**Kick-off: cordless robotic pool cleaner**

Owners of small family pools want a clean floor without a hose, a trailing cable or an hour with a pole. We will offer them a battery robot that is dropped in, vacuums a flat floor by itself and is lifted out again. It sells at the cheap end of the market, so cost comes before features: no app, no remote control. Plan for 30,000 a year.

What it must do:
- Cover a flat floor of up to 50 m² unattended, and run 2 hours on a charge.
- Work down to 3 m. Battery and electrics are sealed to IP68 at that depth.
- Sink upright by itself.
- Keep grit of 0.2 mm and larger, and hold at least 1 litre of debris. The dirt must stay in when the cleaner stops, turns back or is lifted out.
- Open for cleaning without tools, with wet hands.
- Survive being lifted by its handle while full of water, a pull of 120 N.
- Not go on pumping in air.
- Stand up to chlorinated water and summer sun.

Limits:
- At most 420 mm long, 300 mm wide and 200 mm high, handle included.
- At most 3.5 kg dry.
- It charges within 5 hours from our existing adapter: 24 V, 1 A, with a 5.5 x 2.1 mm plug.

We are a moulder of plastic pool fittings, with a small press and wire shop. Our presses take mouldings up to about 450 mm long. We have no machining line, so nothing we make ourselves may depend on turning or milling. Assembly is by hand with screwdrivers and simple presses, by people who are not trained in wiring.

---

## What the brief sets

Three cases size the cleaner:

- **Under water:** 3 m of depth is 0.3 bar on everything sealed.
- **Lifted out full:** 120 N at the handle. The grip lies over the tail, so the cleaner hangs nose down. The closure is loaded hardest when a second hand steadies it level: with the load midway along the body, about half (60 N) then hangs on the closure at the nose and half on the closure at the tail.
- **Set down full:** with 254 mm between the axles and the load 96 mm ahead of the rear one, the nose wheel takes 120 × 96/254 = 45 N and each rear wheel 37 N. The nose lands first, though. While the hand still holds the grip, 165 mm behind the load and 323 mm behind the nose axle, the nose wheel takes 120 × 165/323 = 61 N.

## Moving without driven wheels

The pump that vacuums can also push. The options are:

| Option | What it needs | Verdict |
|---|---|---|
| Pump plus driven wheels | At 0.2 m/s a Ø104 wheel turns at 37 rpm, so a 2,600 rpm motor needs about 70:1 gearing and one more sealed shaft | Too many parts for a cheap product |
| One pump with a diverter | Saves a 212 g motor, but needs a powered valve in dirty water | Loses |
| Two pumps, one jet at each end | Two motors, free wheels; reversing is a switch on the board | Chosen |

Each open Ø38 impeller should move about 4 m³/h (1.11 L/s), an estimate to be tested. Through a 60 x 21 mm mouth that leaves at 0.88 m/s, and 1.11 kg/s × 0.88 m/s gives a push of 1 N. At 0.2 m/s the body's drag is about ½ × 1000 × 0.8 × 0.035 m² × 0.2² = 0.56 N, which leaves 0.4 N for wheels and brushes.

The impeller needs an estimated 0.042 N m and the motor is rated at 0.045 N m. Only 0.003 N m is left for the shaft seal.

## Covering the floor

A fixed nose wheel would retrace one line for ever. Instead the nose wheel sits 14 mm beside a vertical swivel with stops at 0° and 25°. Its rolling drag swings the fork to 25° going ahead, a curve of 248/tan 25° = 532 mm radius (the wheel has then swung back by 6 mm), and back to straight going astern. The passes therefore fan out.

Per newton on the wheel, at a friction of 0.2, a Ø8 axle in a Ø36 wheel drags with 0.2 × 4/18 = 0.044 N, which turns the fork with 0.62 N mm. The Ø4 swivel pin, standing on its point, resists with about 0.38 N mm. A Ø4 axle would give only 0.31 N mm, and the fork would stick.

## Where the water and the dirt go

Water enters two floor slots of 108 x 18 mm at 1.11 L/s / 3,890 mm² = 0.29 m/s, rises through a flat mesh and reaches the impellers clean. A bag behind the pump would send leaves through the Ø28 eye.

The debris lies in the tray, under the mesh. Plate flaps over the raised slots stop it falling back. A flap on each outlet keeps the idle pump from drawing water in backwards. Two drains under the nose, behind the same cloth and a silicone flap, empty the tray on lifting.

The filter frame rests on a continuous seat. The swivel's socket passes through it off centre, so it goes in one way only.

## Keeping 3 m of water out

Battery, motors and board share one box, 84 x 143 mm inside, hung under the shell. A Ø3 silicone cord in a 2.3 mm groove is squeezed 23% by twelve screws. Taken as a plain plate resting on its edges, the 3 mm lid sees 0.6 × 0.03 × 84²/3² = 14 MPa, against about 50 MPa at yield for PC-ABS; its towers and openings change this locally, which has to be worked out before the mould is cut.

Only the two motor shafts move through the lid, each in a double-lip seal. The on/off slider works a reed switch through the wall by a magnet. The charging socket is sealed unmated and sits in a cup with a rubber plug.

The air in the box lifts. Two stainless plates low in the tray add 2 × 15.3 cm³ × 7 g/cm³ = 214 g, or 2.1 N, under water.

## Power and wiring

One pump runs at a time and draws 1.6 A. A 5 Ah, 11.1 V pack lasts 5/1.6 = 3.1 h. The charger gives the pack 12.55 V × 1.47 A = 18 W; at an efficiency of 85% it takes 22 W, within the adapter's 24 W.

All leads stay in the box and join the board by keyed plugs. Only the two motors' plugs are alike. There are no hoses.

## Opening and lifting

A hook in the shell's nose enters a staple on the tray, and two buckles close the tail. Released, the shell tilts 15° and lifts off, and the filter lies open.

The handle's grip is 123 mm long, about 28 mm deep and a solid 5.8 mm thick. With 120 N spread over an 80 mm hand and free ends, the moment is 60 × (61.5 − 20) = 2,490 N mm. The full 5.8 mm gives 28 × 5.8²/6 = 157 mm³ and 16 MPa. Grooves underneath would leave a 3.6 mm skin, 28 × 3.6²/6 = 60 mm³, and 41 MPa, which is close to the limit of ASA. If the grip breaks, 12 kg drops at the owner's feet, so it has none, at the price of a smoother hold and a longer moulding cycle.

## Pieces, materials and processes

At 30,000 a year moulds pay for themselves, so every rigid plastic piece is moulded. Stamping, heading and wire work cover the metal.

| Pieces | Material | Process and what it asks |
|---|---|---|
| Shell, tray | ASA, 2.5 mm walls, for sun | Injection moulding; drafted skirts, slides for outlets and axle holes |
| Handle, outlet flaps, hub caps, cover, surround, nose hook | ASA | Injection moulding |
| Catches, inlet flaps, selector, latch and bolt | Acetal, for sliding and springing | Injection moulding |
| Box, lid, battery shoe | PC-ABS V0 | Injection moulding |
| Ducts | ABS | Injection moulding; long slide for the passage |
| Rear wheels, tyres | PP, TPE | Moulded, then overmoulded |
| Fork, impellers; nose wheel | PP-GF30; PP | Injection moulding; fork moulded round its pin |
| Filter | PP frame, woven mesh | Frame moulded bare, mesh welded on |
| Brushes | TPE | Injection moulding |
| Wheel pins, nose axle | Stainless 316 | Cold heading, rolled clip grooves |
| Swivel and flap pins | Stainless 316 | Cut from wire, ends pressed to a chamfer |
| Sinking weights; motor plates | Stainless 316; galvanised steel | Stamping |
| Box and port seals | Silicone | Pressed in moulds |
| Drain flaps; battery pads; mesh | Silicone; foam; woven cloth | Die cutting |
| Light pipe | Clear PC | Injection moulding, welded into the lid |
| Latch spring | Stainless 304 | Wound from wire |
| Board | FR4 | Etched, parts placed, by an outside board maker |

Motors, shaft seals, battery, socket, reed switch, magnet, O-rings, desiccant, clips, nuts and screws are bought.

## Assembly and service

1. Fit socket, motors, shaft seals, board and battery shoe to the lid, which comes with its light pipe and water contacts in place. Close it on the box, then fit the impellers.
2. Fit hook, handle, controls and ducts to the shell. Raise the power unit into it and drive four screws.
3. Fit weights, flaps, brushes, fork and wheels to the tray.
4. Lay in the filter, hook on the shell, lower its tail and fit the catches.

A new battery means four screws for the unit and twelve for its lid.

## Check against the brief

| Target | Verdict |
|---|---|
| 420 x 300 x 200 mm | Met: 370 x 270 x 180 |
| 3.5 kg | Met: 3.0 kg |
| 2 h run | Met: 3.1 h with a new pack; 2 h takes 3.2 Ah, 64% of its capacity, which leaves room for ageing |
| 50 m² | To be tested. 50 m²/0.108 m is 463 m of path; 2 h at 0.2 m/s gives 1,440 m |
| IP68 at 3 m | To be tested, each box at 0.3 bar |
| Sinks upright | To be tested; about 4.5 N on the wheels estimated |
| 0.2 mm grit | To be tested: the mesh is 0.18 mm, also on the drains, but the filter has no soft seal and must lie flat on its seat; if grit passes there, a soft seal has to be added |
| 1 litre of debris | Estimated 1.3 L, to be measured |
| Dirt stays in | To be tested |
| Opens without tools, with wet hands | To be tested: two catches need no tools, but their pull with wet hands is not known |
| 120 N lift | To be tested; the grip sees 16 MPa. The handle's screws, the closure at 60 N an end and the fork at 61 N have still to be worked out |
| Stops in air | To be tested; two water contacts tell the board |
| Chlorine and sun | To be tested; the large outer pieces are ASA and the metal in the water is stainless 316, except the latch spring, which is 304, and the selector's samarium-cobalt magnet. The acetal catches, inlet flaps and controls are the plastics to watch, and the PP wheels need a UV-stabilised grade. Chlorine also attacks the NBR of the shaft seals, so a resistant rubber such as FKM must be agreed with their maker |
| 5 h charge, our adapter | Met: 5/1.47 = 3.4 h plus the final taper, about 4 h |
| Press size, no machining | Met: longest moulding 370 mm, against about 450 mm; our own metal pieces are stamped, headed or made from wire |
| Hand assembly | Partly missed: 60 screws (two of them the water contacts) and plugged leads suit the line, and the motors are bought with leads and plugs on, since four leads to fit on tabs would be wiring. But the filter mesh and the light pipe need a welder, and two water leads go under nuts. An outside shop does the welding and fits the water contacts with their leads; what this and the motors' leads add to the cost has to be worked out |
| Low cost | Not costed; moulds, bought parts and assembly time must be priced before release |

Weak spots:
- **Fork:** it turns with a margin of only 1.6, and leans 0.7° in its drafted socket. If it sticks in the pool, it needs a thicker nose axle.
- **Motor:** seal friction may use up the torque margin. It must be measured; above 0.003 N m, a stronger motor or a smaller impeller is needed.
- **Outlet flaps:** ASA weighs almost nothing in water (about 4 mN per flap), so the running pump's suction has to shut the idle one. Whether it does so from fully open is to be tested; failing that, each flap must get a weight or a closing spring.

design.py (build123d, millimetres) builds the pieces and their assembly, and ends with product, the parts list, where each made piece names the folder of its shop programs. Its other words: bodies: what moves as one, the first standing still; joins: how the copies of a body hold; joints: a tree, each at 0 in the pose drawn; after: joints that move first; holds_by: the pair that keeps a setting, or hand, or load; stops: copies that meet at the end of a range; followers: pushed along until they touch; rolls: how it runs on the floor; springs: their two ends; cables: drawn only; order: each copy with the way it comes from, and how far; show: about six seconds of the product at work; along: threaded on before the wire is fixed; limbs: a latch, tab or flap that bends as part of its piece; yearly: how many are made in a year; spec: the ratings, loads, sizes and flows of such a product; turn: leaves its place by turning; drives: what moves each axis. Part 1 of 3:

FILE: design.py
"""Cordless pool floor cleaner: two pumps drive it by their jets, on free wheels. The nose points to -y."""
import functools
from math import atan2, cos, degrees, hypot, radians, sin, tan

from build123d import *


WALL = 2.5
DRAFT, CORE_DRAFT = 1.0, 0.55
PILOT, CLEAR, BOSS = 2.3, 3.3, 6.5  # for 2.9 tapping screws
BIG_PILOT, BIG_CLEAR, BIG_BOSS = 2.8, 3.9, 7.5  # for 3.5 tapping screws

# Shell
RIM_Z, ROOF_Z, SKIRT_DRAFT, BLEND = 55, 155.5, 1.5, 2.0
STATIONS = [  # nose to tail: rim x, y; skirt's top z; shoulder x, y, z; step x, y, z; roof x, y; hollow of the flank
    (0, -283, 86, 0, -261, 103, 0, -182, 147, 0, -158, 0.45),
    (25, -281.5, 86, 23, -259, 103, 14, -181, 147, 10, -157.5, 0.45),
    (48, -277.5, 86, 44, -254, 103, 27, -179, 146, 19, -156, 0.45),
    (70, -268, 86, 64, -247, 104, 39, -175, 145, 28, -153, 0.45),
    (89.5, -251, 86, 83, -235, 104.5, 50, -168, 144.5, 36, -148, 0.45),
    (103.5, -225, 86, 98, -214, 105, 59, -156, 144, 42, -140, 0.5),
    (113, -189, 86, 109, -183, 105, 66, -139, 144, 47, -127, 0.5),
    (120, -148, 86, 116, -144, 105, 70.5, -116, 144, 49.5, -108, 0.45),
    (124, -108, 86, 120, -106, 105, 73, -92, 144, 50.5, -86, 0.45),
    (126, -76, 88, 121.5, -75, 106, 74, -68, 144, 51, -64, 0.45),
    (128, -50, 100, 122.5, -50, 113, 74.5, -46, 143.5, 50.5, -45, 0.55),
    (129.5, -25, 115, 123.5, -25, 122.5, 74.5, -26, 143, 49.5, -27, 0.7),
    (129.5, 0, 119, 123.5, 0, 126, 74, -7, 142.5, 48, -12, 0.75),
    (124.5, 23, 114, 118, 21, 120.5, 70, 9, 141, 45, 0, 0.7),
    (115, 45, 100, 107.5, 40, 110, 63, 22, 140, 40, 9, 0.55),
    (100, 66, 89, 92, 56, 104, 53, 31, 139.5, 33, 14, 0.4),
    (76, 81, 86, 69, 66, 103, 39, 37, 139, 24, 17, 0.3),
    (40, 86.5, 86, 36, 70, 103, 20, 40, 139, 12, 18, 0.3),
    (0, 87, 86, 0, 71, 103, 0, 41, 139, 0, 18.5, 0.3)]
ARCH = [(-92, RIM_Z), (-86, 56), (-81, 59), (-74, 70), (-66, 87), (-52, 104), (-30, 114.5), (0, 118.5), (20, 114.5), (40, 101), (54, 80), (60, 64), (63, 58), (69, RIM_Z)]  # y, z
NOTCH_W, NOTCHES, NOTCH_DEPTH = 42, [(0, -160), (0, 21)], 1.8
VENTS, VENT_D = [(31.5, -147), (40.5, -115), (42, -70), (41, -28), (0, -153)], 1.8
GRIP_RIBS, GRIP_RIB_R, GRIP_RIB_TOP = [3.04 + 0.335 * k for k in range(5)], 2.1, 68  # stations along the rim
HOLD_RIBS = [(1.2, 11), (2.7, 11), (4.5, 11), (6.2, 11), (7.3, 21), (8.45, 24), (16, 11), (17.3, 11)]  # station and reach of the ribs on the filter
HOLD_POSTS = (-30, 32)  # y of those beside the wheels

# Outlets; lengths count from the middle of the power unit, and the tail's are the nose's turned round
BOX_Y = -96
TUNNEL = [(42.6, 80), (41.6, 103), (39.6, 121), (35, 132.5), (26, 140), (13, 144.2), (0, 145)]  # x, z
TUNNEL_START, TUNNEL_END, TUNNEL_LEAN = 75, 179.3, 1.2
HINGE_Y, HINGE_Z, HINGE_PIN = 175, 121, 2
BROW_Z, BROW_SLOPE = 127.5, 22  # the ribbed face, over the hinge
BROW_RIBS, BROW_PITCH, BROW_RIB = (23, 30, 34.5, 37.5, 39, 40, 40.5), 5.1, 3.2  # their lengths, from the outside in
BORDER, BORDER_RISE = [(36.8, -173.2), (37.9, -166), (36, -156), (30.5, -146), (22.5, -138.5), (12, -134.3), (0, -133)], 0.4  # x, y of the plate that they stand on
SPINE_W, SPINE_L, SPINE_Y, SPINE_H = 11, 54, 106, 0.9
FLAP_W, FLAP_DROP, FLAP_R, FLAP_T, FLAP_LEAN, FLAP_OPEN = 71.4, 31.2, 5, 2.2, 3, 80
SILL_Z, WINDOW_X, WINDOW_TOP = 88.6, 36.3, 126.4

# Handle, in its own leaning frame
HANDLE_LEAN, FOOT_U, GRIP_U, GRIP_RISE = 30, 114.5, 186, 3
FOOT_X, GRIP_X, HANDLE_R, LEG_T, GRIP_T, HANDLE_EDGE = 88.5, 61.5, 15, 4.4, 5.8, 1.8
FOOT_FRONT, FOOT_REAR, GRIP_FRONT, GRIP_REAR = -57, -4, -37.5, -12.5
HANDLE_SCREWS = [(side * 80, y) for side in (-1, 1) for y in (-41, -19)]

# Tray
FLOOR_Z, FLARE_H, FOOT_CHAMFER = 17, 3, 4.5
DECK_Z = FLOOR_Z + WALL
LIP_INSET = [0.4] * 9 + [1.2, 2.4, 3, 3, 2.8, 2, 0.6, 0.4, 0.4, 0.4]  # from the shell's rim, at each station
TUB_INSET = [6] * 3 + [6.5] * 4 + [5.5, 3.4, 2, 3.2, 3.8, 3.8, 4, 6, 10, 12, 12, 12]
FLARE_Z = [43] * 7 + [41.5, 30, 24, 27, 35, 41] + [43] * 6  # the step under the lip sweeps down ahead of the wheels
WELL_X, WELL_DRAFT, WELL_FRONT, WELL_REAR = 97, 1.4, -72, 61
WELL = [(-68.3, 68), (-63, 86), (-50.3, 102), (-29, 111.9), (0, 115.7), (19, 111.9), (38, 99), (51.4, 79), (57, 62)]  # y, z
PILLAR_X, PILLAR_W, PILLAR_TOP = 82, 26, 63  # carries a wheel pin
INLET_Y, INLET_W, INLET_L, INLET_TOP, NOZZLE_Z = 105, 108, 18, 26.5, 10
VALVE_Y, VALVE_T, VALVE_W, VALVE_L, VALVE_PIN, VALVE_OPEN, VALVE_SCREW_X = 90.5, 2, 117, 26.5, 3.6, 60, 69
VALVE_Z, VALVE_BACK, VALVE_LUG_X, VALVE_LUG_H = INLET_TOP + VALVE_T / 2, 1.2, 20, 8
BRUSH_Y, BRUSH_W, BRUSH_T, BRUSH_PRESS, BRUSH_PITCH, RIDGE_TOP = 88.3, 110, 0.7, 0.5, 6, 24
WEIGHT_X, WEIGHT_W, WEIGHT_L, WEIGHT_T, WEIGHT_Z, WEIGHT_PITCH, WEIGHT_HOLE = 69, 32, 140, 3.5, 24.3, 100, 7.5
DRAIN_X, DRAIN_Y, DRAIN_W, DRAIN_L, DRAIN_T, DRAIN_SCREW = 52, -236, 32, 34, 1.5, 11
SIEVE_Y, SIEVE_W, SIEVE_L = DRAIN_Y - 4, 30, 22
FLOOR_RIBS = [(20, 46, 44), (50, 44, 40)]  # x, y, length

# Filter and its seat
FILTER_Z, FILTER_T, MESH_T, BAND_TOP, FILTER_RIM = 52, 3.5, 0.3, 60, 8
SEAT_INSET, SEAT_T, BOX_PLAY = 7.3, 1.8, (2, 5)  # the seat's middle from the rim; the room beside the box and at its ends
BAYS = [(104, -160, -60), (89, -80.5, 110), (77, -18.5, 18.5)]  # x, from y, to y: the seat stands clear of flank, wheel well and pillar
NOSE_BAY_W, NOSE_BAY_Y, KEY_D = 36, -266, 15.4
FILTER_BARS, FILTER_BAR = (-212, -140, -96, -45, 38), 6  # y, width

# Closure: a hook in the nose and two catches at the tail; sizes count from the shell's rim
GUIDES, GUIDE_REACH, GUIDE_TOP, GUIDE_PLAY = (1.8, 3.6, 5.4, 8.2, 15.65, 16.5, 17.6), 6, 64, 0.25  # stations of the ribs that lead the shell home
HOOK_Z, HOOK_T, HOOK_SCREW_X, HOOK_SCREW_Y, TOE_W, TOE_L, TOE_RAMP, TILT = 74, 3.5, 17.5, 10, 14, 4, 25, 15
STAPLE_Y, STAPLE_W, STAPLE_T, STAPLE_TOP = 7, 23, 2.8, 80
CATCH_STATION, CATCH_W, CATCH_GAP, CATCH_TOP, CATCH_FLARE, CATCH_OPEN = 15.5, 20, 10.4, 71, 2.5, 90
PIVOT_X, PIVOT_Z, PIVOT_D, CATCH_SCREW_X, LEDGE_X, LEDGE_Z = -9.2, 36, 4, -3.9, 3.6, 58

# Wheels
WHEEL_R, WHEEL_W, WHEEL_X, RIM_R, CAP_R = 52, 32, 101.5, 48, 21
TREADS, TREAD_DEPTH, SPOKES, SPOKE_W, POCKET_R, FRAME_T, STAR_R = 30, 1.4, 6, 13, 30, 2, 31
AXLE_D, HUB_IN, HUB_OUT, PIN_L, PIN_HEAD, PIN_HEAD_T, CLIP_AT, CLIP_D, CLIP_T = 8, -3.2, 22, 41, 13, 2.5, 28.7, 7, 0.9
CAP_Z, CAP_T, CAP_LEG_R, CAP_LEG_W = 30.5, 3, 19, 9
NOSE_R, NOSE_W, NOSE_Y, SWIVEL = 18, 18, -254, 25
SWIVEL_X, LEAD, SWIVEL_PIN, SWIVEL_FOOT, SOCKET_TOP = 14, 4, 4, 29.5, 88  # the swivel stands beside the wheel and behind its axle
FORK_TOP, FORK_X, CROWN_T, CROWN_L, CROWN_FOOT = 40, 12.5, 3, 28, 33
EAR_R, KEEPER_R, KEEPER_ANGLE, STOP_R, STOP_D, STOP_H = 9.2, 12.8, -68, 16, 4, 3
NOSE_WELL_W, NOSE_WELL_FRONT, NOSE_WELL_REAR = 50, -273.7, -227.5
FORK_PLAY, KEEPER_PLAY = 1, 0.6  # room round crown and stop pin, and under the ear, as the fork leans in its drafted socket
NOSE_ROOF, SWIVEL_AT = FORK_TOP + FORK_PLAY, (SWIVEL_X, NOSE_Y + LEAD)

# Power unit and ducts
BOX_W, BOX_L, BOX_R, BOX_T, BOX_BOTTOM, LID_Z, FLANGE, FLANGE_T, LID_T = 84, 143, 20, 3.5, 20.5, 86.5, 15, 4.5, 3  # sizes inside, at the top
LID_TOP, BOX_FLOOR = LID_Z + LID_T, BOX_BOTTOM + BOX_T
CORD, GROOVE_AT, GROOVE_W, GROOVE_DEPTH = 3, 4, 4, 2.3
LID_SCREWS = [(sx * x, sy * y) for x, y in ((52.5, 18), (52, 57), (20, 82)) for sx in (-1, 1) for sy in (-1, 1)]
HANGERS, HANGER_Z = [(sx * 63, sy * 38) for sx in (-1, 1) for sy in (-1, 1)], 128
PUMP_X, PUMP_Y, TURRET_D, TURRET_TOP = 6, -49, 43.4, 95
MOTOR_D, MOTOR_L, MOTOR_PILOT, MOTOR_HOLES, MOTOR_TABS = 36, 57, 13, 25, 24  # 555 can
SHAFT_D, SHAFT_FLAT, SHAFT_TOP, SEAL_D, SEAL_T = 4, 1.5, 105.5, 10, 4
FLAT_Z, HUB_PLAY = 97.5, 0.12  # the flat runs out inside the impeller, so that both of the seal's lips ride on the round shaft
MOUNT_X, MOUNT_T, MOUNT_W = 35, 1.52, 30
MOTOR_Z = LID_Z - MOUNT_T
IMPELLER_Z, IMPELLER_R, IMPELLER_H, VANES, IMPELLER_HUB = 96, 19, 16.8, 5, 11.5
VANE = [(10, 0), (13.6, -46), (IMPELLER_R - 1.3, -85)]  # radius, angle
DUCT_W, DUCT_H, DUCT_Z, DUCT_T, DUCT_TAPER, EYE_D = 60, 21, 104.5, 2.4, 0.6, 28  # the bore at its mouth
DUCT_EARS, DUCT_COLLAR, LUG_X, LUG_W = [(-41, -80), (41, -80)], 166, 29, 4
TOWER_W, TOWER_L, TOWER_TOP, PIPE_AT, PIPE_D, PIPE_HEAD = 28, 30, 149, (8, -9), 3, 5.4
CUP_D, CUP_WALL, CUP_FLOOR, CUP_RIM, JACK_D, JACK_HEAD, JACK_L = 14, 2, 145, 152, 8, 12, 13
PLUG_T, PLUG_SQUEEZE, STRAP_W, STRAP_T, TETHER_Y, TETHER_D = 2, 0.35, 6, 1.6, 23, 3.2
RING_CORD, RING_DEPTH, RING_ROOM = 1, 0.75, 2.6  # face seals: the seat's depth, and how much wider it is than the shank
REED_AT, REED_TOP, REED_D, REED_L = (-36, -32.7), 146.5, 5, 25
CONTACTS, CONTACT_D, CONTACT_L, CONTACT_NUT = [(33, -31), (33, 31)], 4, 12, 3.2
PACK, PACK_PINS, PAD_X, PAD_W, PAD_L, PAD_T, FOAM_SQUEEZE = (70, 56, 38), [(0, -19), (0, 19)], 24, 12, 52, 3, 0.35
PACK_Z = BOX_FLOOR + PAD_T * (1 - FOAM_SQUEEZE)
SHOE_Z, SHOE_RIB, PACK_PIN = PACK_Z + PACK[2] + PAD_T * (1 - FOAM_SQUEEZE), 4.5, 4
BOARD_Z, BOARD_W, BOARD_L, BOARD_R, BOARD_T, BOARD_SCREWS = 82, 76, 50, 2, 1.6, [(sx * 33, sy * 20) for sx in (-1, 1) for sy in (-1, 1)]
PLUGS = {"nose motor": (-16, -19.5), "tail motor": (16, 19.5), "pack": (33, 0), "charger": (-7, -7.5), "reed": (-33, -7), "water": (20, -19.5)}
SACHET_AT, SACHET = (-26, -52), (10, 26, 34)

# Controls; sizes count from the roof over the middle of the power unit
PANEL_X, PANEL_FRONT, PANEL_REAR, PANEL_DECK = 19.3, -41, 48, -5.5
PANEL_SCREWS, PANEL_SEAT = [(sx * 27, y) for sx in (-1, 1) for y in (-8, 40)], -11.5
COVER_X, COVER_FRONT, COVER_REAR, COVER_TOP, COVER_SKIRT, COVER_OPEN = 18.7, -23, 47.5, 2, -2.5, 90
COVER_AXIS_Y, COVER_AXIS_Z, COVER_PIN, COVER_ARM, TROUGH_FRONT = -13, -4.6, 4, 2.6, -25.5
LATCH_Y, LATCH_W, LATCH_L, LATCH_T, LATCH_TOP = 40, 20, 15, 1.9, 5.2
STEM_Y, STEM, STEM_END, LATCH_TRAVEL, BOLT_Z, BOLT_TOP, SPRING_D, SPRING_WIRE, SPRING_L = 43, 5, -3.3, 2.6, -5.2, -2.7, 3.5, 0.4, 7.5
SELECTOR_W, SELECTOR_TRAVEL, THUMB_W, THUMB_L, THUMB_TOP, FIN_TOP, PIP_R = 9.7, 14, 24, 12.5, -0.8, 4.2, 3.4
DETENT_ROOT, DETENT_X, DETENT_T, DETENT_H = 12, 28.5, 2.3, 1.3
MAGNET_X, MAGNET_Z, MAGNET_D, MAGNET_L, MAGNET_BOSS = -34, -7, 5, 4, 8.5


def slope(angle):
    return tan(radians(angle))


def pad(width, length, radius, z0, z1, at=(0, 0), draft=DRAFT):
    """A round-cornered block that has its sizes at z0 and narrows toward z1 by its draft."""
    with BuildPart() as block:
        with BuildSketch(Plane.XY.offset(z0)):
            with Locations(at):
                RectangleRounded(width, length, radius) if radius else Rectangle(width, length)
        extrude(amount=z1 - z0, taper=draft)
    return block.part.solid()


def slab(x0, x1, y0, y1, z0, z1):
    return Solid.make_box(x1 - x0, y1 - y0, z1 - z0, Plane((x0, y0, z0)))


def post(d, z0, z1, at=(0, 0), draft=0.0):
    """A round post or core pin of diameter d at its tip z1, growing toward its root z0 by its draft."""
    base = Plane((*at, z0), x_dir=(1, 0, 0), z_dir=(0, 0, z1 - z0))
    if not draft:
        return Solid.make_cylinder(d / 2, abs(z1 - z0), base)
    return Solid.make_cone(d / 2 + abs(z1 - z0) * slope(draft), d / 2, abs(z1 - z0), base)


def pilot(d, mouth, end, at=(0, 0)):
    """A tapered hole for a tapping screw, d across at its mouth."""
    return post(d - 2 * abs(end - mouth) * slope(CORE_DRAFT), mouth, end, at, CORE_DRAFT)


def cross_pin(d, x0, x1, y, z):
    return Solid.make_cylinder(d / 2, x1 - x0, Plane.YZ.offset(x0).shift_origin((x0, y, z)))


def both(shape):
    """The shape and its twin across the cleaner's middle."""
    return [shape, shape.mirror(Plane.YZ)]


ENDS = [Location((0, BOX_Y, 0), (0, 0, turn)) for turn in (0, 180)]  # nose, tail
AROUND = [*range(len(STATIONS)), *range(len(STATIONS) - 2, 0, -1)]


def round_about(half):
    """Points from nose to tail on one side, continued along the other."""
    return [Vector(p.X if n < len(half) else -p.X, p.Y, p.Z) for n, p in enumerate(half[k] for k in AROUND)]


def ring(half):
    points = round_about(half)
    return Wire([Edge.make_spline(points, periodic=True, parameters=list(range(len(points) + 1)))])


def along(half):
    """The ring's direction at each station."""
    p = round_about(half)
    return [(8 * (p[k + 1] - p[k - 1]) - p[k + 2] + p[k - 2]).normalized() for k in range(len(half))]


def rim(inset, z):
    """The shell's outline in plan, drawn in by inset (one size, or one for each station), at height z."""
    plan = [Vector(s[0], s[1], 0) for s in STATIONS]
    insets = inset if isinstance(inset, list) else [inset] * len(plan)
    heights = z if isinstance(z, list) else [z] * len(plan)
    return [p + Vector(-t.Y * i, t.X * i, h) for p, t, i, h in zip(plan, along(plan), insets, heights)]


def on_rim(station, side=1):
    """A place on the shell's outline, at z = 0, with x pointing outward."""
    curve = ring(rim(0, 0)).edge().geom_adaptor()
    p, t = Vector(curve.Value(station)), Vector(curve.DN(station, 1))
    return Location((side * p.X, p.Y, 0), (0, 0, degrees(atan2(-t.X, side * t.Y))))


def spans(half):
    """A ring as Bezier control points, four for each span between two stations."""
    curve = ring(half).edge().geom_adaptor()
    knots = [(Vector(curve.Value(k)), Vector(curve.DN(k, 1)) / 3) for k in range(len(AROUND))]
    return [[p, p + dp, q - dq, q] for (p, dp), (q, dq) in zip(knots, knots[1:] + knots[:1])]


def skinned(bands):
    """A solid that is flat at both ends. Each band of its side runs from its first ring to its last, drawn toward those between."""
    sides = [Face.make_bezier_surface(list(net)) for band in bands for net in zip(*map(spans, band))]
    ends = [Face(Wire([Edge.make_bezier(*span) for span in spans(row)])) for row in (bands[0][0], bands[-1][-1])]
    return Solid(Shell(sides + ends)).fix()


def inward(rows, wall):
    """Rings of a surface, moved square to it by wall; creases are mitred."""
    moved = []
    for n, row in enumerate(rows):
        points = []
        for k, (p, t) in enumerate(zip(row, along(row))):
            below = t.cross(p - rows[n - 1][k]).normalized() if n else None
            above = t.cross(rows[n + 1][k] - p).normalized() if n + 1 < len(rows) else None
            below, above = below or above, above or below
            points.append(p - (below + above) * (wall / (1 + below.dot(above))))
        moved.append(points)
    return moved


@functools.cache
def dome(wall=0.0):
    """Skirt, chamfer band, hollow flank, step and roof; with wall, the room under them."""
    foot_z = RIM_Z - 10 - wall
    foot = rim((foot_z - RIM_Z) * slope(SKIRT_DRAFT), foot_z)
    skirt = rim([(s[2] - RIM_Z) * slope(SKIRT_DRAFT) for s in STATIONS], [s[2] for s in STATIONS])

    def flank(t, sag=0.0):
        return [Vector(s[6] + (s[3] - s[6]) * t, s[7] + (s[4] - s[7]) * t, s[8] + (s[5] - s[8]) * (t + sag * s[11])) for s in STATIONS]

    roof = [Vector(s[9], s[10], ROOF_Z) for s in STATIONS]
    rows = [foot, skirt, flank(1), flank(0.45, 0.55), flank(0.16, 0.7), flank(0), roof, [Vector(p.X * 0.9, p.Y * 0.9 - 7, p.Z) for p in roof]]
    if wall:
        rows = inward(rows, wall)
        for n, z in ((0, foot_z), (6, ROOF_Z - wall)):
            rows[n] = [Vector(p.X, p.Y, z) for p in rows[n]]
        return skinned([rows[0:2], rows[1:3], rows[2:6], rows[5:7]])

    def blend(n):
        before, after = ([p + (q - p).normalized() * BLEND for p, q in zip(rows[n], rows[n + way])] for way in (-1, 1))
        return [before, rows[n], after]

    a, b, c, d = map(blend, (1, 2, 5, 6))
    return skinned([[foot, a[0]], a, [a[2], b[0]], b, [b[2], *rows[3:5], c[0]], c, [c[2], d[0]], d])


BROW = Plane((0, -HINGE_Y, BROW_Z), x_dir=(1, 0, 0), z_dir=(0, -sin(radians(BROW_SLOPE)), cos(radians(BROW_SLOPE))))


@functools.cache
def tunnel(wall=0.0):
    """The raised hood over a duct, with its sloping brow."""
    half = []
    for k, (x, z) in enumerate(TUNNEL):
        (x0, z0), (x1, z1) = TUNNEL[max(k - 1, 0)], TUNNEL[k + 1] if x else (-TUNNEL[k - 1][0], TUNNEL[k - 1][1])
        step = wall / hypot(x1 - x0, z1 - z0)
        half.append((x - (z1 - z0) * step, z + (x1 - x0) * step if k else z - 2 * wall))
    with BuildPart() as hood:
        with BuildSketch(Plane.XZ.offset(TUNNEL_START + wall)):
            with BuildLine():
                crown = Spline(*half, *[(-x, z) for x, z in half[-2::-1]])
                Line(crown @ 1, crown @ 0)
            make_face()
        extrude(amount=TUNNEL_END - TUNNEL_START + 10)
        split(bisect_by=BROW.offset(-wall), keep=Keep.BOTTOM)
        split(bisect_by=Plane((0, wall - TUNNEL_END, BROW_Z), z_dir=(0, -1, slope(TUNNEL_LEAN))), keep=Keep.BOTTOM)
        if not wall:
            fillet([e for e in hood.edges() if e.geom_type != GeomType.LINE and e.center().Y < -TUNNEL_START - 30], 1.5)
    return hood.part.solid()


HANDLE = Location((0, 0, 0), (-HANDLE_LEAN, 0, 0))


@functools.cache
def foot_pocket(wall=0.0):
    """The seat of a handle's foot, behind the wheel arch's crest."""
    with BuildPart() as pocket:
        for rise, spread, ahead in ((0, 0, 0), (30, 17, 20)):
            x0, x1, y0, y1 = FOOT_X - 13 - wall - spread, FOOT_X + 3 + wall + spread / 3, FOOT_FRONT - 0.7 - 1.2 * wall - ahead, FOOT_REAR + 30 + wall
            with BuildSketch(Plane(HANDLE).offset(FOOT_U - wall + rise)):
                with Locations(((x0 + x1) / 2, (y0 + y1) / 2)):
                    RectangleRounded(x1 - x0, y1 - y0, 2 + wall)
        loft(ruled=True)
    return pocket.part.solid()


@functools.cache
def shell_body(wall=0.0):
    """The shell's outside as one solid; with wall, the room inside it."""
    with BuildPart() as body:
        add(dome(wall))
        add([end * tunnel(wall) for end in ENDS])
        add(both(foot_pocket(wall)), mode=Mode.SUBTRACT)
    return body.part.solid()


@functools.cache
def under_rim(lift=0.0):
    """All that lies below the joint between shell and tray."""
    arch = [(y, z + lift) for y, z in ARCH]
    with BuildPart() as below:
        with BuildSketch(Plane.YZ):
            with BuildLine():
                Spline(*arch)
                Polyline(arch[-1], (200, RIM_Z + lift), (200, -60), (-400, -60), (-400, RIM_Z + lift), arch[0])
            make_face()
        extrude(amount=220, both=True)
    return below.part.solid()


@functools.cache
def wheel_well(wall=0.0):
    """The room for a rear wheel in the tray's side; with wall, what that takes from the inside."""
    with BuildPart() as well:
        with BuildSketch(Plane.YZ.offset(WELL_X - 10)):
            with BuildLine():
                if wall:
                    lean = (WELL[0][0] - WELL_FRONT) / (WELL[0][1] - FLOOR_Z)
                    back = (WELL[-1][0] - WELL_REAR) / (WELL[-1][1] - FLOOR_Z)
                    Polyline(*[(WELL_FRONT - wall + lean * (z - FLOOR_Z), z) for z in (0, 150)], *[(WELL_REAR + wall + back * (z - FLOOR_Z), z) for z in (150, 0)], close=True)
                else:
                    Spline(*WELL)
                    Polyline(WELL[-1], (WELL_REAR, FLOOR_Z), (WELL_REAR, 0), (WELL_FRONT, 0), (WELL_FRONT, FLOOR_Z), WELL[0])
            make_face()
        extrude(amount=60)
        split(bisect_by=Plane((WELL_X - wall, 0, FLOOR_Z), z_dir=(1, 0, -slope(WELL_DRAFT))))
    return well.part.solid()


@functools.cache
def tray_body(wall=0.0):
    """The tray's outside as one solid, not yet cut to the rim; with wall, the room inside it."""
    def level(insets, z, more=0.0):
        heights = z if isinstance(z, list) else [z] * len(insets)
        return rim([i + wall + more - (h - RIM_Z) * slope(DRAFT) for i, h in zip(insets, heights)], heights)

    rows = [level(TUB_INSET, FLOOR_Z + wall, FOOT_CHAMFER - 0.6 * wall), level(TUB_INSET, FLOOR_Z + FOOT_CHAMFER + 0.4 * wall),
            level(TUB_INSET, [z + 0.8 * wall for z in FLARE_Z]), level(LIP_INSET, [z + FLARE_H + 0.8 * wall for z in FLARE_Z]), level(LIP_INSET, 125 + wall)]
    with BuildPart() as body:
        add(skinned(list(zip(rows, rows[1:]))))
        add(both(wheel_well(wall)), mode=Mode.SUBTRACT)
    return body.part.solid()


def handle_arch(inset=0.0, leg=0.0):
    """The handle seen from the front, drawn in at the grip and at the legs, as a solid from front to rear."""
    run = (FOOT_X - GRIP_X) / (GRIP_U - FOOT_U)
    side = leg * hypot(1, run)
    foot, grip = FOOT_X - side + run * 30, GRIP_X - side + run * inset
    with BuildPart() as arch:
        with BuildSketch(Plane.XZ.offset(-GRIP_FRONT)) as outline:
            Polygon((-foot, FOOT_U - 30), (foot, FOOT_U - 30), (grip, GRIP_U - inset), (-grip, GRIP_U - inset), align=None)
            fillet(outline.vertices().group_by(Axis.Y)[-1], HANDLE_R - inset)
        extrude(amount=70, both=True, dir=(0, 1, slope(GRIP_RISE)))
    return arch.part.solid()


def handle_side():
    with BuildPart() as side:
        with BuildSketch(Plane.YZ):
            Polygon((FOOT_FRONT, FOOT_U), (FOOT_REAR, FOOT_U), (GRIP_REAR, GRIP_U + 7), (GRIP_FRONT, GRIP_U + 7), align=None)
        extrude(amount=FOOT_X + 10, both=True)
    return side.part.solid()


UNIT = Location((0, BOX_Y, 0))
PANEL = Location((0, BOX_Y, ROOF_Z))
HINGE = Location((0, -HINGE_Y, HINGE_Z), (-FLAP_LEAN, 0, 0))
PUMPS = [end * Location((PUMP_X, PUMP_Y, 0)) for end in ENDS]
PROW = Location((0, STATIONS[0][1], 0))
HOOK_SCREWS = [(side * HOOK_SCREW_X, HOOK_SCREW_Y) for side in (-1, 1)]
CATCHES = [on_rim(CATCH_STATION, side) for side in (-1, 1)]
FORK = Location((*SWIVEL_AT, 0))
KEEPER_AT = (KEEPER_R * cos(radians(KEEPER_ANGLE)), KEEPER_R * sin(radians(KEEPER_ANGLE)))


@functools.cache
def outlet_window():
    """The opening for a duct's mouth and its flap."""
    height = WINDOW_TOP - SILL_Z
    with BuildPart() as window:
        with BuildSketch(Plane.XZ.offset(DUCT_COLLAR + 1)):
            with Locations((0, SILL_Z + height / 2)):
                Rectangle(2 * WINDOW_X, height)
        extrude(amount=80, taper=-DRAFT)
    return window.part.solid()


def brow_ribs():
    with BuildPart() as ribs:
        with BuildSketch(BROW.offset(BORDER_RISE - 0.3)):
            for k, length in enumerate(BROW_RIBS + BROW_RIBS[-2::-1]):
                with Locations(((k + 1 - len(BROW_RIBS)) * BROW_PITCH, 2.4 + length / 2)):
                    SlotOverall(length, BROW_RIB + 0.4, rotation=90)
        extrude(amount=1.4, taper=35)
    return ribs.solids()


def brow_border():
    """The D-shaped plate under the ribs."""
    with BuildPart() as border:
        for z, grow in ((BROW_Z - 6, 0.6), (TUNNEL[-1][1] + 2, -0.6)):
            half = [(x * (1 + grow / BORDER[1][0]), y + grow * (1 - x / BORDER[1][0])) for x, y in BORDER]
            with BuildSketch(Plane.XY.offset(z)):
                with BuildLine():
                    bow = Spline(*half, *[(-x, y) for x, y in half[-2::-1]])
                    Line(bow @ 1, bow @ 0)
                make_face()
        loft(ruled=True)
        split(bisect_by=BROW.offset(BORDER_RISE), keep=Keep.BOTTOM)
    return border.part.solid()


def spine():
    """The flat, grooved rib along a hood's back."""
    crest = TUNNEL[-1][1]
    with BuildPart() as rib:
        add(pad(SPINE_W, SPINE_L, 2.5, crest - 1, crest + SPINE_H, (0, -SPINE_Y), 30))
        add(pad(1.2, SPINE_L + 4, 0, crest + 0.3, crest + 2, (0, -SPINE_Y), -35), mode=Mode.SUBTRACT)
    return rib.part.solid()


def catch_ledge():
    with BuildPart() as ledge:
        with BuildSketch(Plane.XY.offset(RIM_Z - 1)):
            with Locations((LEDGE_X + 0.05, 0)):
                Rectangle(LEDGE_X + 2, CATCH_W - 3, align=(Align.MAX, Align.CENTER))
        extrude(amount=LEDGE_Z - RIM_Z + 1, taper=DRAFT)
        chamfer(ledge.edges().group_by(Axis.Z)[-1].sort_by(Axis.X)[-1], 0.8)
    return ledge.part.solid()


def grip_rib():
    with BuildPart() as rib:
        with BuildSketch(Plane.XZ):
            with BuildLine():
                Polyline((0, GRIP_RIB_TOP + GRIP_RIB_R), (0, RIM_Z - 2), (GRIP_RIB_R + 0.3, RIM_Z - 2), (GRIP_RIB_R, GRIP_RIB_TOP))
                RadiusArc((GRIP_RIB_R, GRIP_RIB_TOP), (0, GRIP_RIB_TOP + GRIP_RIB_R), -GRIP_RIB_R - 0.01)
            make_face()
        revolve(axis=Axis.Z)
    return Location((-0.7, 0, 0), (0, 0, 180)) * rib.part.solid()


@functools.cache
def make_shell():
    room = shell_body(WALL)

    def ceiling(x, y):
        return max(p.Z for p, _ in room.find_intersection_points(Axis((x, y, 0), (0, 0, 1))))

    def spot(place, x, y):
        return tuple((place * Location((x, y, 0))).position)[:2]

    bosses = [(spot(UNIT, *at), HANGER_Z, BIG_BOSS, BIG_PILOT) for at in HANGERS]
    bosses += [(spot(end, *at), HANGER_Z, BOSS, PILOT) for end in ENDS for at in DUCT_EARS]
    bosses += [(spot(UNIT, *at), ROOF_Z + PANEL_SEAT, BOSS, PILOT) for at in PANEL_SCREWS]
    with BuildPart() as hollow:
        add(room)
        add([post(d, ROOF_Z + 2, z, at, 0.6) for at, z, d, _ in bosses]
            + [end * pad(80, 24, 0, SILL_Z - WALL, BROW_Z + 8, (0, -DUCT_COLLAR - 13.8), -0.6) for end in ENDS]  # sleeves, which the ducts' collars close
            + [end * pad(78, 4, 0, SILL_Z - WALL, SILL_Z, (0, -DUCT_COLLAR - 3.4), -0.6) for end in ENDS]
            + [pad(NOTCH_W + 2 * WALL, 20 + 2 * WALL, 3, ROOF_Z, ROOF_Z - NOTCH_DEPTH - WALL, at) for at in NOTCHES]
            + [PROW * post(BOSS, SILL_Z, HOOK_Z, at, 0.6) for at in HOOK_SCREWS], mode=Mode.SUBTRACT)
        add([on_rim(station, side) * pad(2 * reach, 1.3, 0, BAND_TOP, 135, draft=-0.6) for station, reach in HOLD_RIBS for side in (-1, 1)]  # they hold the filter on its seat
            + [pad(*size, 0, BAND_TOP, 140, (side * BAYS[1][0], y), -CORE_DRAFT) for size in ((7, 1.2), (1.2, 7)) for y in HOLD_POSTS for side in (-1, 1)], mode=Mode.SUBTRACT)
    with BuildPart() as shell:
        add(shell_body())
        add([end * brow_border() for end in ENDS])
        add([end * rib for end in ENDS for rib in (*brow_ribs(), spine())] + [place * catch_ledge() for place in CATCHES]
            + [on_rim(station, side) * grip_rib() for station in GRIP_RIBS for side in (-1, 1)])
        add(hollow.part, mode=Mode.SUBTRACT)
        add(under_rim(), mode=Mode.SUBTRACT)
        add([end * outlet_window() for end in ENDS], mode=Mode.SUBTRACT)
        add([end * slab(-WINDOW_X, WINDOW_X, -190, 1.5 - HINGE_Y, HINGE_Z, BROW_Z + 1.2) for end in ENDS]
            + [pad(NOTCH_W, 20, 1.5, ROOF_Z - NOTCH_DEPTH, ROOF_Z + 1, at, -15) for at in NOTCHES]
            + [PANEL * pad(2 * PANEL_X, PANEL_REAR - PANEL_FRONT, 3, -4, 1, (0, (PANEL_FRONT + PANEL_REAR) / 2), 0)]
            + [pilot(d, z, ceiling(*at) - 0.3, at) for at, z, _, d in bosses] + [PROW * pilot(PILOT, HOOK_Z, SILL_Z - WALL, at) for at in HOOK_SCREWS], mode=Mode.SUBTRACT)
        with BuildSketch(Plane.XY.offset(ROOF_Z + 1)):  # air vents
            with Locations(*{(side * x, y) for x, y in VENTS for side in (-1, 1)}):
                Circle(VENT_D / 2)
        extrude(amount=-6, mode=Mode.SUBTRACT)
        for x, y in HANDLE_SCREWS:  # slots for the leaning screws, drawn with the mould
            seat = (HANDLE * Location((x, y, FOOT_U - WALL / 2))).position
            with BuildSketch(Plane.XY.offset(seat.Z)):
                with Locations((seat.X, seat.Y)):
                    SlotOverall(BIG_CLEAR + 1.1, BIG_CLEAR, rotation=90)
        extrude(amount=4, both=True, mode=Mode.SUBTRACT)
    return shell.part


def nose_well(wall=0.0):
    length, middle = NOSE_WELL_REAR - NOSE_WELL_FRONT, (NOSE_WELL_FRONT + NOSE_WELL_REAR) / 2
    return pad(NOSE_WELL_W + 2 * wall, length + 2 * wall, 10 + wall, FLOOR_Z - 1, NOSE_ROOF + wall, (0, middle), 0.7)


def stop_slot(wall=0.0):
    """The blind slot that limits the swivel; one end is straight ahead."""
    short = degrees(FORK_PLAY / STOP_R)
    with BuildPart() as slot:
        with BuildSketch(Plane.XY.offset(NOSE_ROOF + wall / 2)):
            SlotArc(Edge.make_circle(STOP_R, Plane((*SWIVEL_AT, 0)), 180 - SWIVEL + short, 180 - short), STOP_D + 2 * (FORK_PLAY + wall))
        extrude(amount=STOP_H + wall / 2)
    return slot.part.solid()


def axle_pillar(wall=0.0):
    """With wall: the hollow under it, where the clip goes on."""
    x0, x1 = PILLAR_X + wall, WELL_X - 1.5 if wall else WELL_X + 5
    return pad(x1 - x0, PILLAR_W - 2 * wall, 2, FLOOR_Z - 1, PILLAR_TOP - wall, ((x0 + x1) / 2, 0), 0.6)


@functools.cache
def tray_pockets():
    """What is open to the underside of the tray."""
    bore = post(SWIVEL_PIN + 0.1, FORK_TOP, SOCKET_TOP - WALL, draft=CORE_DRAFT) + post(SWIVEL_PIN + 0.6, FORK_TOP, NOSE_ROOF + 0.7, draft=45)
    keeper = post(BOSS - 0.5, NOSE_ROOF + 1, KEEPER_Z, KEEPER_AT, 0.6)
    pockets = [nose_well() - FORK * keeper + stop_slot() + FORK * bore + FORK * post(PILOT, KEEPER_Z, KEEPER_Z + 8.6, KEEPER_AT), *both(axle_pillar(WALL))]
    for end in ENDS:
        pockets.append(end * pad(INLET_W, INLET_L, 4, INLET_TOP, NOZZLE_Z - 1, (0, -INLET_Y), -3))
        pockets.append(end * pad(BRUSH_W + 0.6, 2.8, 0, FLOOR_Z - 1, RIDGE_TOP - WALL, (0, -BRUSH_Y)))
    pockets += [post(PILOT, FLOOR_Z - 1, FLOOR_Z + 8.5, (side * DRAIN_X, DRAIN_Y + DRAIN_SCREW)) for side in (-1, 1)]
    return pockets


def filter_bays(grow, z0, z1, draft):
    """What the filter leaves out, as far as the seat's middle, less grow: the bays, the box's well, and the castor's socket, which keys it."""
    box = BOX_T - round((LID_Z - FILTER_Z) * slope(DRAFT), 1) + SEAT_T / 2
    bays = [(80, y1 - y0, 4, (side * (x + 40), (y0 + y1) / 2)) for x, y0, y1 in BAYS for side in (-1, 1)]
    bays += [(NOSE_BAY_W, 40, 4, (0, NOSE_BAY_Y - 20)), (BOX_W + 2 * (box + BOX_PLAY[0]), BOX_L + 2 * (box + BOX_PLAY[1]), BOX_R + box + BOX_PLAY[0], (0, BOX_Y))]
    key = post(KEY_D - 2 * grow - 2 * abs(z1 - z0) * slope(draft), z0, z1, SWIVEL_AT, draft)
    return [pad(width - 2 * grow, length - 2 * grow, radius - grow, z0, z1, at, draft) for width, length, radius, at in bays] + [key]


def seat_wall(top, bottom, outer, inner, taper=CORE_DRAFT):
    """A drafted wall along the filter's edges, from outer to inner beyond the seat's middle."""
    def form(grow, draft, over):
        lean = (top - bottom + 2 * over) * slope(draft)
        within = skinned([[rim(SEAT_INSET - grow - lean, bottom - over), rim(SEAT_INSET - grow, top + over)]])
        return within - filter_bays(grow, top + over + 1, bottom - over - 1, draft)

    return (form(outer, taper, 0) - form(inner, -taper, 0.5)).solids()


def guide_rib(foot):
    """It stands inside the lip, and its ramp leads the shell's skirt home from 3 aside."""
    face, land = -WALL - GUIDE_PLAY, 0.6
    with BuildPart() as rib:
        with BuildSketch(Plane.XZ):
            Polygon((-SEAT_INSET, foot), (face, foot), (face, RIM_Z + 2), (land - GUIDE_REACH + 0.1, GUIDE_TOP), (0.1 - GUIDE_REACH, GUIDE_TOP),
                    (-GUIDE_REACH - 0.03, FILTER_Z - 0.5), (0.35 - SEAT_INSET, FILTER_Z - 0.5), align=None)
        extrude(amount=2, both=True)
        add(pad(20, 1.6, 0, GUIDE_TOP, foot, draft=-CORE_DRAFT), mode=Mode.INTERSECT)
    return rib.part.solid()


def staple_window():
    """The hook's toe bears under its sloping roof."""
    roof, depth = HOOK_Z + 0.05, STAPLE_T + 1
    with BuildPart() as window:
        with BuildSketch(Plane.YZ):
            Polygon((-5, HOOK_Z - HOOK_T - 1.3), (STAPLE_Y + depth, HOOK_Z - HOOK_T - 1), (STAPLE_Y + depth, roof - depth * slope(TOE_RAMP)),
                    (STAPLE_Y - 1, roof + slope(TOE_RAMP)), (-5, roof + 1), align=None)
        extrude(amount=TOE_W / 2 + 0.6, both=True)
    return PROW * window.part.solid()


def staple(top, foot):
    """The nose's staple with its two gussets."""
    wall = pad(STAPLE_W, STAPLE_T, 0, top, foot, (0, STAPLE_Y + STAPLE_T / 2), -CORE_DRAFT)
    return PROW * (wall + [pad(1.6, 4, 0, top - 1, foot, (side * (STAPLE_W / 2 - 1.4), STAPLE_Y + STAPLE_T + 1), -CORE_DRAFT) for side in (-1, 1)])


def catch_bracket():
    """Under the lip: a fork for a catch's bar, a boss for the screw that keeps it in, and two ribs that stop its arms."""
    root, back = FLARE_Z[-1] + FLARE_H + 1, PIVOT_X - 4
    with BuildPart() as bracket:
        add(post(BOSS - 0.3, root, CATCH_SEAT, (CATCH_SCREW_X, 0), 0.6))
        add([pad(CATCH_SCREW_X - back, 2, 0, CATCH_SEAT, root, ((CATCH_SCREW_X + back) / 2, side * 3.3), -0.6) for side in (-1, 1)])
        add([pad(-2.5 - back, 1.6, 0, PIVOT_Z + PIVOT_D / 2 + 0.2, root, ((back - 2.5) / 2, side * (CATCH_W + CATCH_GAP) / 4), -0.6) for side in (-1, 1)])
        with BuildSketch(Plane.XZ):
            with Locations((PIVOT_X, PIVOT_Z - 2)):
                SlotCenterToCenter(4, PIVOT_D + 0.3, rotation=90)
        extrude(amount=CATCH_GAP / 2, both=True, mode=Mode.SUBTRACT)
        add(pilot(PILOT, CATCH_SEAT, CATCH_SEAT + 9, (CATCH_SCREW_X, 0)), mode=Mode.SUBTRACT)
    return bracket.solids()


def valve_stop(side):
    """A rib whose sloping top meets a lug of the open inlet flap squarely."""
    lug = Location((0, -VALVE_Y, VALVE_Z), (-VALVE_OPEN, 0, 0)) * Location((0, VALVE_BACK, VALVE_T / 2), (0.6 - 90, 0, 0))
    return pad(2, 8, 0, VALVE_Z + 6, DECK_Z - 0.5, (side * VALVE_LUG_X, 6.7 - VALVE_Y), -0.6).split(Plane(lug))


WEIGHT_SCREWS = [(sx * WEIGHT_X, BOX_Y + sy * WEIGHT_PITCH / 2) for sx in (-1, 1) for sy in (-1, 1)]
VALVE_CAP_Z, KEEPER_Z, CATCH_SEAT = VALVE_Z + VALVE_PIN / 2 + 0.3, FORK_TOP - CROWN_T - KEEPER_PLAY, PIVOT_Z - PIVOT_D / 2 - 0.2  # where screws' flanges bear


@functools.cache
def make_tray():
    guides = [on_rim(station, side) for station in GUIDES for side in (-1, 1)]
    with BuildPart() as hollow:
        add(tray_body(WALL))
        add([nose_well(WALL), *both(axle_pillar())], mode=Mode.SUBTRACT)
        add(seat_wall(FILTER_Z, FLOOR_Z, SEAT_T / 2, -SEAT_T / 2), mode=Mode.SUBTRACT)
        add([place * guide_rib(FLOOR_Z) for place in guides], mode=Mode.SUBTRACT)
    with BuildPart() as fittings:  # on the floor
        for end in ENDS:
            add(end * pad(INLET_W + 4.4, INLET_L + 4.4, 6.2, INLET_TOP, DECK_Z - 0.5, (0, -INLET_Y), -3))
            add(end * pad(INLET_W + 6, INLET_L + 6, 7, FLOOR_Z + 0.5, NOZZLE_Z, (0, -INLET_Y)))
            add(end * pad(BRUSH_W + 5, 7.2, 1, RIDGE_TOP, DECK_Z - 0.5, (0, -BRUSH_Y), -DRAFT))
            for side in (-1, 1):  # a fork and a screw boss for each pin of the inlet flap
                add(end * post(7, DECK_Z - 0.5, VALVE_CAP_Z, (side * VALVE_SCREW_X, -VALVE_Y), DRAFT))
                add(end * pad(3, 9, 0, VALVE_CAP_Z, DECK_Z - 0.5, (side * (VALVE_SCREW_X - 4.5), -VALVE_Y), -DRAFT))
                add(end * pad(4, VALVE_PIN + 0.4, 0, VALVE_Z - VALVE_PIN / 2 - 0.1, VALVE_CAP_Z + 1, (side * (VALVE_SCREW_X - 5.4), -VALVE_Y), -DRAFT), mode=Mode.SUBTRACT)
                add(end * valve_stop(side))
        for at in WEIGHT_SCREWS:
            add([post(WEIGHT_HOLE - 0.6, DECK_Z - 0.5, WEIGHT_Z + WEIGHT_T - 0.1, at, 0.6), pad(WEIGHT_W - 6, 1.8, 0, DECK_Z - 0.5, WEIGHT_Z, at), pad(1.8, 24, 0, DECK_Z - 0.5, WEIGHT_Z, at)])
        add([post(BOSS, DECK_Z - 0.5, FLOOR_Z + 10.5, (side * DRAIN_X, DRAIN_Y + DRAIN_SCREW), DRAFT) for side in (-1, 1)])
        add([pad(1.4, 10, 0, FLOOR_Z + 0.5, FLOOR_Z - DRAIN_T, (x + side * (DRAIN_W / 2 + 1), DRAIN_Y + DRAIN_SCREW - 4))  # keep a drain flap straight
             for x in (-DRAIN_X, DRAIN_X) for side in (-1, 1)])
        add([FORK * post(SWIVEL_PIN + 4.8, NOSE_ROOF + 1, SOCKET_TOP, draft=0.6), FORK * post(BOSS, NOSE_ROOF + 1, KEEPER_Z + 10.6, KEEPER_AT, DRAFT), stop_slot(1.6)])
        add([pad(1.5, length, 0, DECK_Z - 0.5, DECK_Z + 5, (side * x, y)) for x, y, length in FLOOR_RIBS for side in (-1, 1)])
    with BuildPart() as tray:
        add(tray_body())
        add([place * solid for place in CATCHES for solid in catch_bracket()])
        add(hollow.part, mode=Mode.SUBTRACT)
        add(under_rim(), mode=Mode.INTERSECT)
        add(fittings.solids() + [staple(STAPLE_TOP, NOSE_ROOF + WALL - 0.2)])
        add([place * guide_rib(FLOOR_Z).split(Plane.XY.offset(RIM_Z)) for place in guides])
        add([*tray_pockets(), staple_window()], mode=Mode.SUBTRACT)
        add([pilot(PILOT, WEIGHT_Z + WEIGHT_T, DECK_Z - 1, at) for at in WEIGHT_SCREWS]
            + [end * pilot(PILOT, VALVE_CAP_Z, DECK_Z, (side * VALVE_SCREW_X, -VALVE_Y)) for end in ENDS for side in (-1, 1)]
            + both(cross_pin(AXLE_D + 0.2, PILLAR_X - 1, WELL_X + 3, 0, WHEEL_R)), mode=Mode.SUBTRACT)
        with BuildSketch(Plane.XY.offset(FLOOR_Z - 1)):  # drain slots
            with Locations((-DRAIN_X, SIEVE_Y), (DRAIN_X, SIEVE_Y)):
                with GridLocations(5.4, 0, 5, 1):
                    SlotOverall(SIEVE_L - 5, 3.6, rotation=90)
        extrude(amount=WALL + 2, mode=Mode.SUBTRACT)
    return tray.part


def make_handle():
    with BuildPart() as handle:
        add(handle_arch())
        add(handle_side(), mode=Mode.INTERSECT)
        add(handle_arch(GRIP_T, LEG_T), mode=Mode.SUBTRACT)
        fillet([e for face in handle.faces().filter_by(Plane.XY, reverse=True) if abs(face.normal_at().Y) > 0.8
                for e in face.edges() if e.center().Z > FOOT_U + 1], HANDLE_EDGE)
        for at in HANDLE_SCREWS:
            add(post(BIG_BOSS, FOOT_U + 40, FOOT_U, at, 0.6) & handle_arch(LEG_T / 2, LEG_T / 2))
            add(pilot(BIG_PILOT, FOOT_U, FOOT_U + 14, at), mode=Mode.SUBTRACT)
    return handle.part


def make_outlet_flap():
    """A plate with a hood over its hinge; the origin is on the hinge pin."""
    inner, cheek = FLAP_R - FLAP_T, 2.2
    with BuildPart() as flap:
        with BuildSketch(Plane.YZ):
            Circle(FLAP_R)
            Rectangle(FLAP_R, FLAP_DROP, align=(Align.MAX, Align.MAX))
            with Locations((-inner, -FLAP_R + 1.2)):
                Rectangle(2 * FLAP_R, FLAP_DROP, align=(Align.MIN, Align.MAX), mode=Mode.SUBTRACT)
            with Locations((-FLAP_R - 0.5, -2.4)):  # the groove under the hood
                Circle(1.1, mode=Mode.SUBTRACT)
        extrude(amount=FLAP_W / 2, both=True)
        with BuildPart(mode=Mode.SUBTRACT):  # the room between its cheeks
            with BuildSketch(Plane.YZ):
                Circle(inner)
                with Locations((-inner, 0)):
                    Rectangle(3 * FLAP_R, 2 * FLAP_R, align=(Align.MIN, Align.MAX))
                Rectangle(2 * FLAP_R, 2 * FLAP_R, align=Align.MIN)
            extrude(amount=FLAP_W / 2, both=True)
            with BuildSketch(Plane.XZ.offset(FLAP_R)):
                Rectangle(FLAP_W - 2 * cheek, 40)
            extrude(amount=-3 * FLAP_R, taper=-DRAFT, mode=Mode.INTERSECT)
        add(cross_pin(HINGE_PIN + 0.3, -FLAP_W, FLAP_W, 0, 0), mode=Mode.SUBTRACT)
        fillet(flap.edges().filter_by(Axis.Y).group_by(Axis.Z)[0], 1.5)
    return flap.part


def duct_form(wall, mouth):
    """The volute and its straight run, as far as mouth; with wall 0 it is the bore."""
    taper, run = slope(DUCT_TAPER), HINGE_Y + PUMP_Y
    half, back = DUCT_W / 2 + wall, DUCT_W / 2 - run * taper + wall
    flare, high = (mouth - HINGE_Y) * taper, DUCT_H / 2 + wall
    with BuildPart() as form:
        with BuildSketch(Plane.XY.offset(DUCT_Z)):
            with BuildLine():
                Polyline((-back, PUMP_Y), (-half - flare, -mouth), (half + flare, -mouth), (back, PUMP_Y))
                ThreePointArc((back, PUMP_Y), (0, PUMP_Y + back), (-back, PUMP_Y))
            make_face()
        extrude(amount=high + 2, both=True, taper=DRAFT)
        with BuildSketch(Plane.YZ):
            Polygon((-mouth, DUCT_Z - high - flare), (0, DUCT_Z - high + HINGE_Y * taper), (0, DUCT_Z + high - HINGE_Y * taper), (-mouth, DUCT_Z + high + flare), align=None)
        extrude(amount=DUCT_W, both=True, mode=Mode.INTERSECT)
    return form.part.solid()


MOUTH = Plane(HINGE * Location((0, FLAP_T - FLAP_R, 0), (90, 0, 0)))  # the flap's back lies on it


def make_duct():
    roof, lug, rest = DUCT_Z + DUCT_H / 2, FLAP_R - FLAP_T - 0.3, 90 - FLAP_LEAN - FLAP_OPEN
    with BuildPart() as lugs:  # they carry the hinge pin; the flap's hood opens against their shoulders
        with BuildSketch(Plane.YZ):
            with Locations((-HINGE_Y, HINGE_Z)):
                Circle(lug)
                Polygon((-lug - 0.1, roof + 1 - HINGE_Z), (6.3, roof + 1 - HINGE_Z), (6, 6 * slope(rest)), (0, 0), (-lug, 0), align=None)
        extrude(amount=DUCT_W, both=True)
        with BuildSketch(Plane.XY.offset(roof)):
            with Locations((-LUG_X, -HINGE_Y), (LUG_X, -HINGE_Y)):
                Rectangle(LUG_W, 20)
        extrude(amount=12, taper=DRAFT, mode=Mode.INTERSECT)
    with BuildPart() as collar:  # lies on the end of the shell's sleeve, and closes it
        with BuildSketch(Plane.XY.offset(DUCT_Z)):
            with Locations((0, -DUCT_COLLAR - 0.4)):
                Rectangle(80, 2.4)
        extrude(amount=23, both=True, taper=0.8)
        with BuildSketch(Plane.XZ):
            side = [(37.6, SILL_Z - 1.6), (38.2, DUCT_Z), (36.7, HINGE_Z - 2), (34.4, WINDOW_TOP + 0.6)]
            Polygon(*side, *[(-x, z) for x, z in side[::-1]], align=None)
        extrude(amount=200, mode=Mode.INTERSECT)
    with BuildPart() as duct:
        add(duct_form(DUCT_T, HINGE_Y + 10))
        split(bisect_by=MOUTH, keep=Keep.BOTTOM)
        add([*lugs.solids(), collar.part, post(EYE_D + 4.4, roof - 1, roof + 5, (PUMP_X, PUMP_Y), DRAFT)])
        with BuildSketch(Plane.XY.offset(DUCT_Z)):  # ears, each with a hollow pillar up to the shell
            with Locations((0, DUCT_EARS[0][1])):
                SlotCenterToCenter(2 * DUCT_EARS[1][0], 15)
        extrude(amount=-WALL)
        add([post(11.4, DUCT_Z, HANGER_Z, at, DRAFT) for at in DUCT_EARS])
        add([duct_form(0, HINGE_Y + 20)] + [post(7.2, DUCT_Z - WALL, HANGER_Z - WALL, at, DRAFT) for at in DUCT_EARS], mode=Mode.SUBTRACT)
        add([post(CLEAR, DUCT_Z, HANGER_Z, at) for at in DUCT_EARS] + [cross_pin(HINGE_PIN + 0.15, -DUCT_W, DUCT_W, -HINGE_Y, HINGE_Z)]
            + [post(EYE_D, roof + 6, roof - 3, (PUMP_X, PUMP_Y), 6), post(TURRET_D + 0.6, LID_TOP, TURRET_TOP + 1.5, (PUMP_X, PUMP_Y), DRAFT)], mode=Mode.SUBTRACT)
    return duct.part


def shaft_section():
    with BuildSketch() as section:
        Circle(SHAFT_D / 2)
        with Locations((SHAFT_FLAT, 0)):
            Rectangle(2, SHAFT_D, align=(Align.MIN, Align.CENTER), mode=Mode.SUBTRACT)
    return section.sketch


def make_impeller():
    """Open, with vanes swept back for anticlockwise running; at 2,600 rpm it takes 0.042 N m and moves 4 m3/h, whose jet pushes with about 1 N."""
    with BuildPart() as impeller:
        Cylinder(IMPELLER_R, 2, align=(Align.CENTER, Align.CENTER, Align.MIN))
        with BuildSketch(Plane.XY.offset(2)):
            path = Edge.make_three_point_arc(*(Vector(r, 0).rotate(Axis.Z, a) for r, a in VANE))
            with PolarLocations(0, VANES):
                SlotArc(path, 2)
        extrude(amount=IMPELLER_H - 2, taper=DRAFT)
        add(post(8.4, 2, IMPELLER_HUB, draft=DRAFT))
        with BuildSketch():
            add(shaft_section())
            offset(amount=HUB_PLAY, kind=Kind.INTERSECTION)
        extrude(amount=SHAFT_TOP - IMPELLER_Z, taper=CORE_DRAFT, mode=Mode.SUBTRACT)
        add(pilot(SHAFT_D + 2 * HUB_PLAY, 0, FLAT_Z - IMPELLER_Z + 0.5), mode=Mode.SUBTRACT)  # round over the flat's run-out
        add([post(2.3, 0, IMPELLER_HUB), post(SHAFT_D + 0.1, 0, 0.5, draft=45)], mode=Mode.SUBTRACT)
    return impeller.part


def box_form(grow, z0, z1, draft=DRAFT):
    """The box's inside outline at its top, grown all round, from z0 to z1."""
    return pad(BOX_W + 2 * grow, BOX_L + 2 * grow, BOX_R + grow, z0, z1, draft=draft)


def make_box():
    with BuildPart() as box:
        add(box_form(BOX_T, LID_Z, BOX_BOTTOM))
        fillet(box.edges().group_by(Axis.Z)[0], 5)
        add(box_form(FLANGE, LID_Z, LID_Z - FLANGE_T))
        for x, y in LID_SCREWS:  # a boss, and a rib that ties it to the wall and holds the filter down
            add(post(BOSS, LID_Z - 1, LID_Z - 13, (x, y), DRAFT))
            centre = (max(min(x, BOX_W / 2 - BOX_R), BOX_R - BOX_W / 2), max(min(y, BOX_L / 2 - BOX_R), BOX_R - BOX_L / 2))
            add(Location((x, y, 0), (0, 0, degrees(atan2(y - centre[1], x - centre[0])))) * pad(11.5, 2.2, 0, LID_Z - 1, BAND_TOP, (-3.75, 0), 0.6))
        with BuildPart(mode=Mode.SUBTRACT) as room:
            add(box_form(0, LID_Z, BOX_FLOOR))
            fillet(room.edges().group_by(Axis.Z)[0], 2)
        with BuildPart():  # the cradle of the battery
            add(pad(PACK[0] + 4.6, PACK[1] + 4.6, 3, BOX_FLOOR, BOX_FLOOR + 10))
            add(pad(PACK[0] + 0.6, PACK[1] + 0.6, 1, BOX_FLOOR, BOX_FLOOR + 10, draft=-DRAFT), mode=Mode.SUBTRACT)
        with BuildSketch(Plane.XY.offset(LID_Z)):  # the groove of the seal
            for grow, mode in ((GROOVE_AT + GROOVE_W / 2, Mode.ADD), (GROOVE_AT - GROOVE_W / 2, Mode.SUBTRACT)):
                RectangleRounded(BOX_W + 2 * grow, BOX_L + 2 * grow, BOX_R + grow, mode=mode)
        extrude(amount=-GROOVE_DEPTH, mode=Mode.SUBTRACT)
        add([pilot(PILOT, LID_Z, LID_Z - 11, at) for at in LID_SCREWS], mode=Mode.SUBTRACT)
    return box.part


def make_box_seal():
    with BuildPart() as seal:
        with BuildSketch(mode=Mode.PRIVATE) as line:
            RectangleRounded(BOX_W + 2 * GROOVE_AT, BOX_L + 2 * GROOVE_AT, BOX_R + GROOVE_AT)
        path = line.sketch.wire()
        with BuildSketch(Plane(path @ 0, z_dir=path % 0)):
            Circle(CORD / 2)
        sweep(path=path)
    return seal.part


PUMP_AT = [(PUMP_X, PUMP_Y), (-PUMP_X, -PUMP_Y)]
MOUNT_SCREWS = [(side * MOUNT_X, y) for _, y in PUMP_AT for side in (-1, 1)]


def lid_pockets():
    """What is open to the underside of the lid."""
    cup = post(CUP_D + 2 * CUP_WALL - 0.2, TOWER_TOP, CUP_FLOOR - WALL, draft=DRAFT)
    return ([pad(TOWER_W - 2 * WALL, TOWER_L - 2 * WALL, 4, LID_Z, TOWER_TOP - WALL, draft=0.8) - cup, post(REED_D + 0.3, LID_Z, REED_TOP - 2, REED_AT, 0.55)]
            + [post(TURRET_D - 2 * WALL, LID_Z, TURRET_TOP - WALL, at, DRAFT) for at in PUMP_AT]
            + [post(8, LID_Z, HANGER_Z - WALL, at, DRAFT) for at in HANGERS])
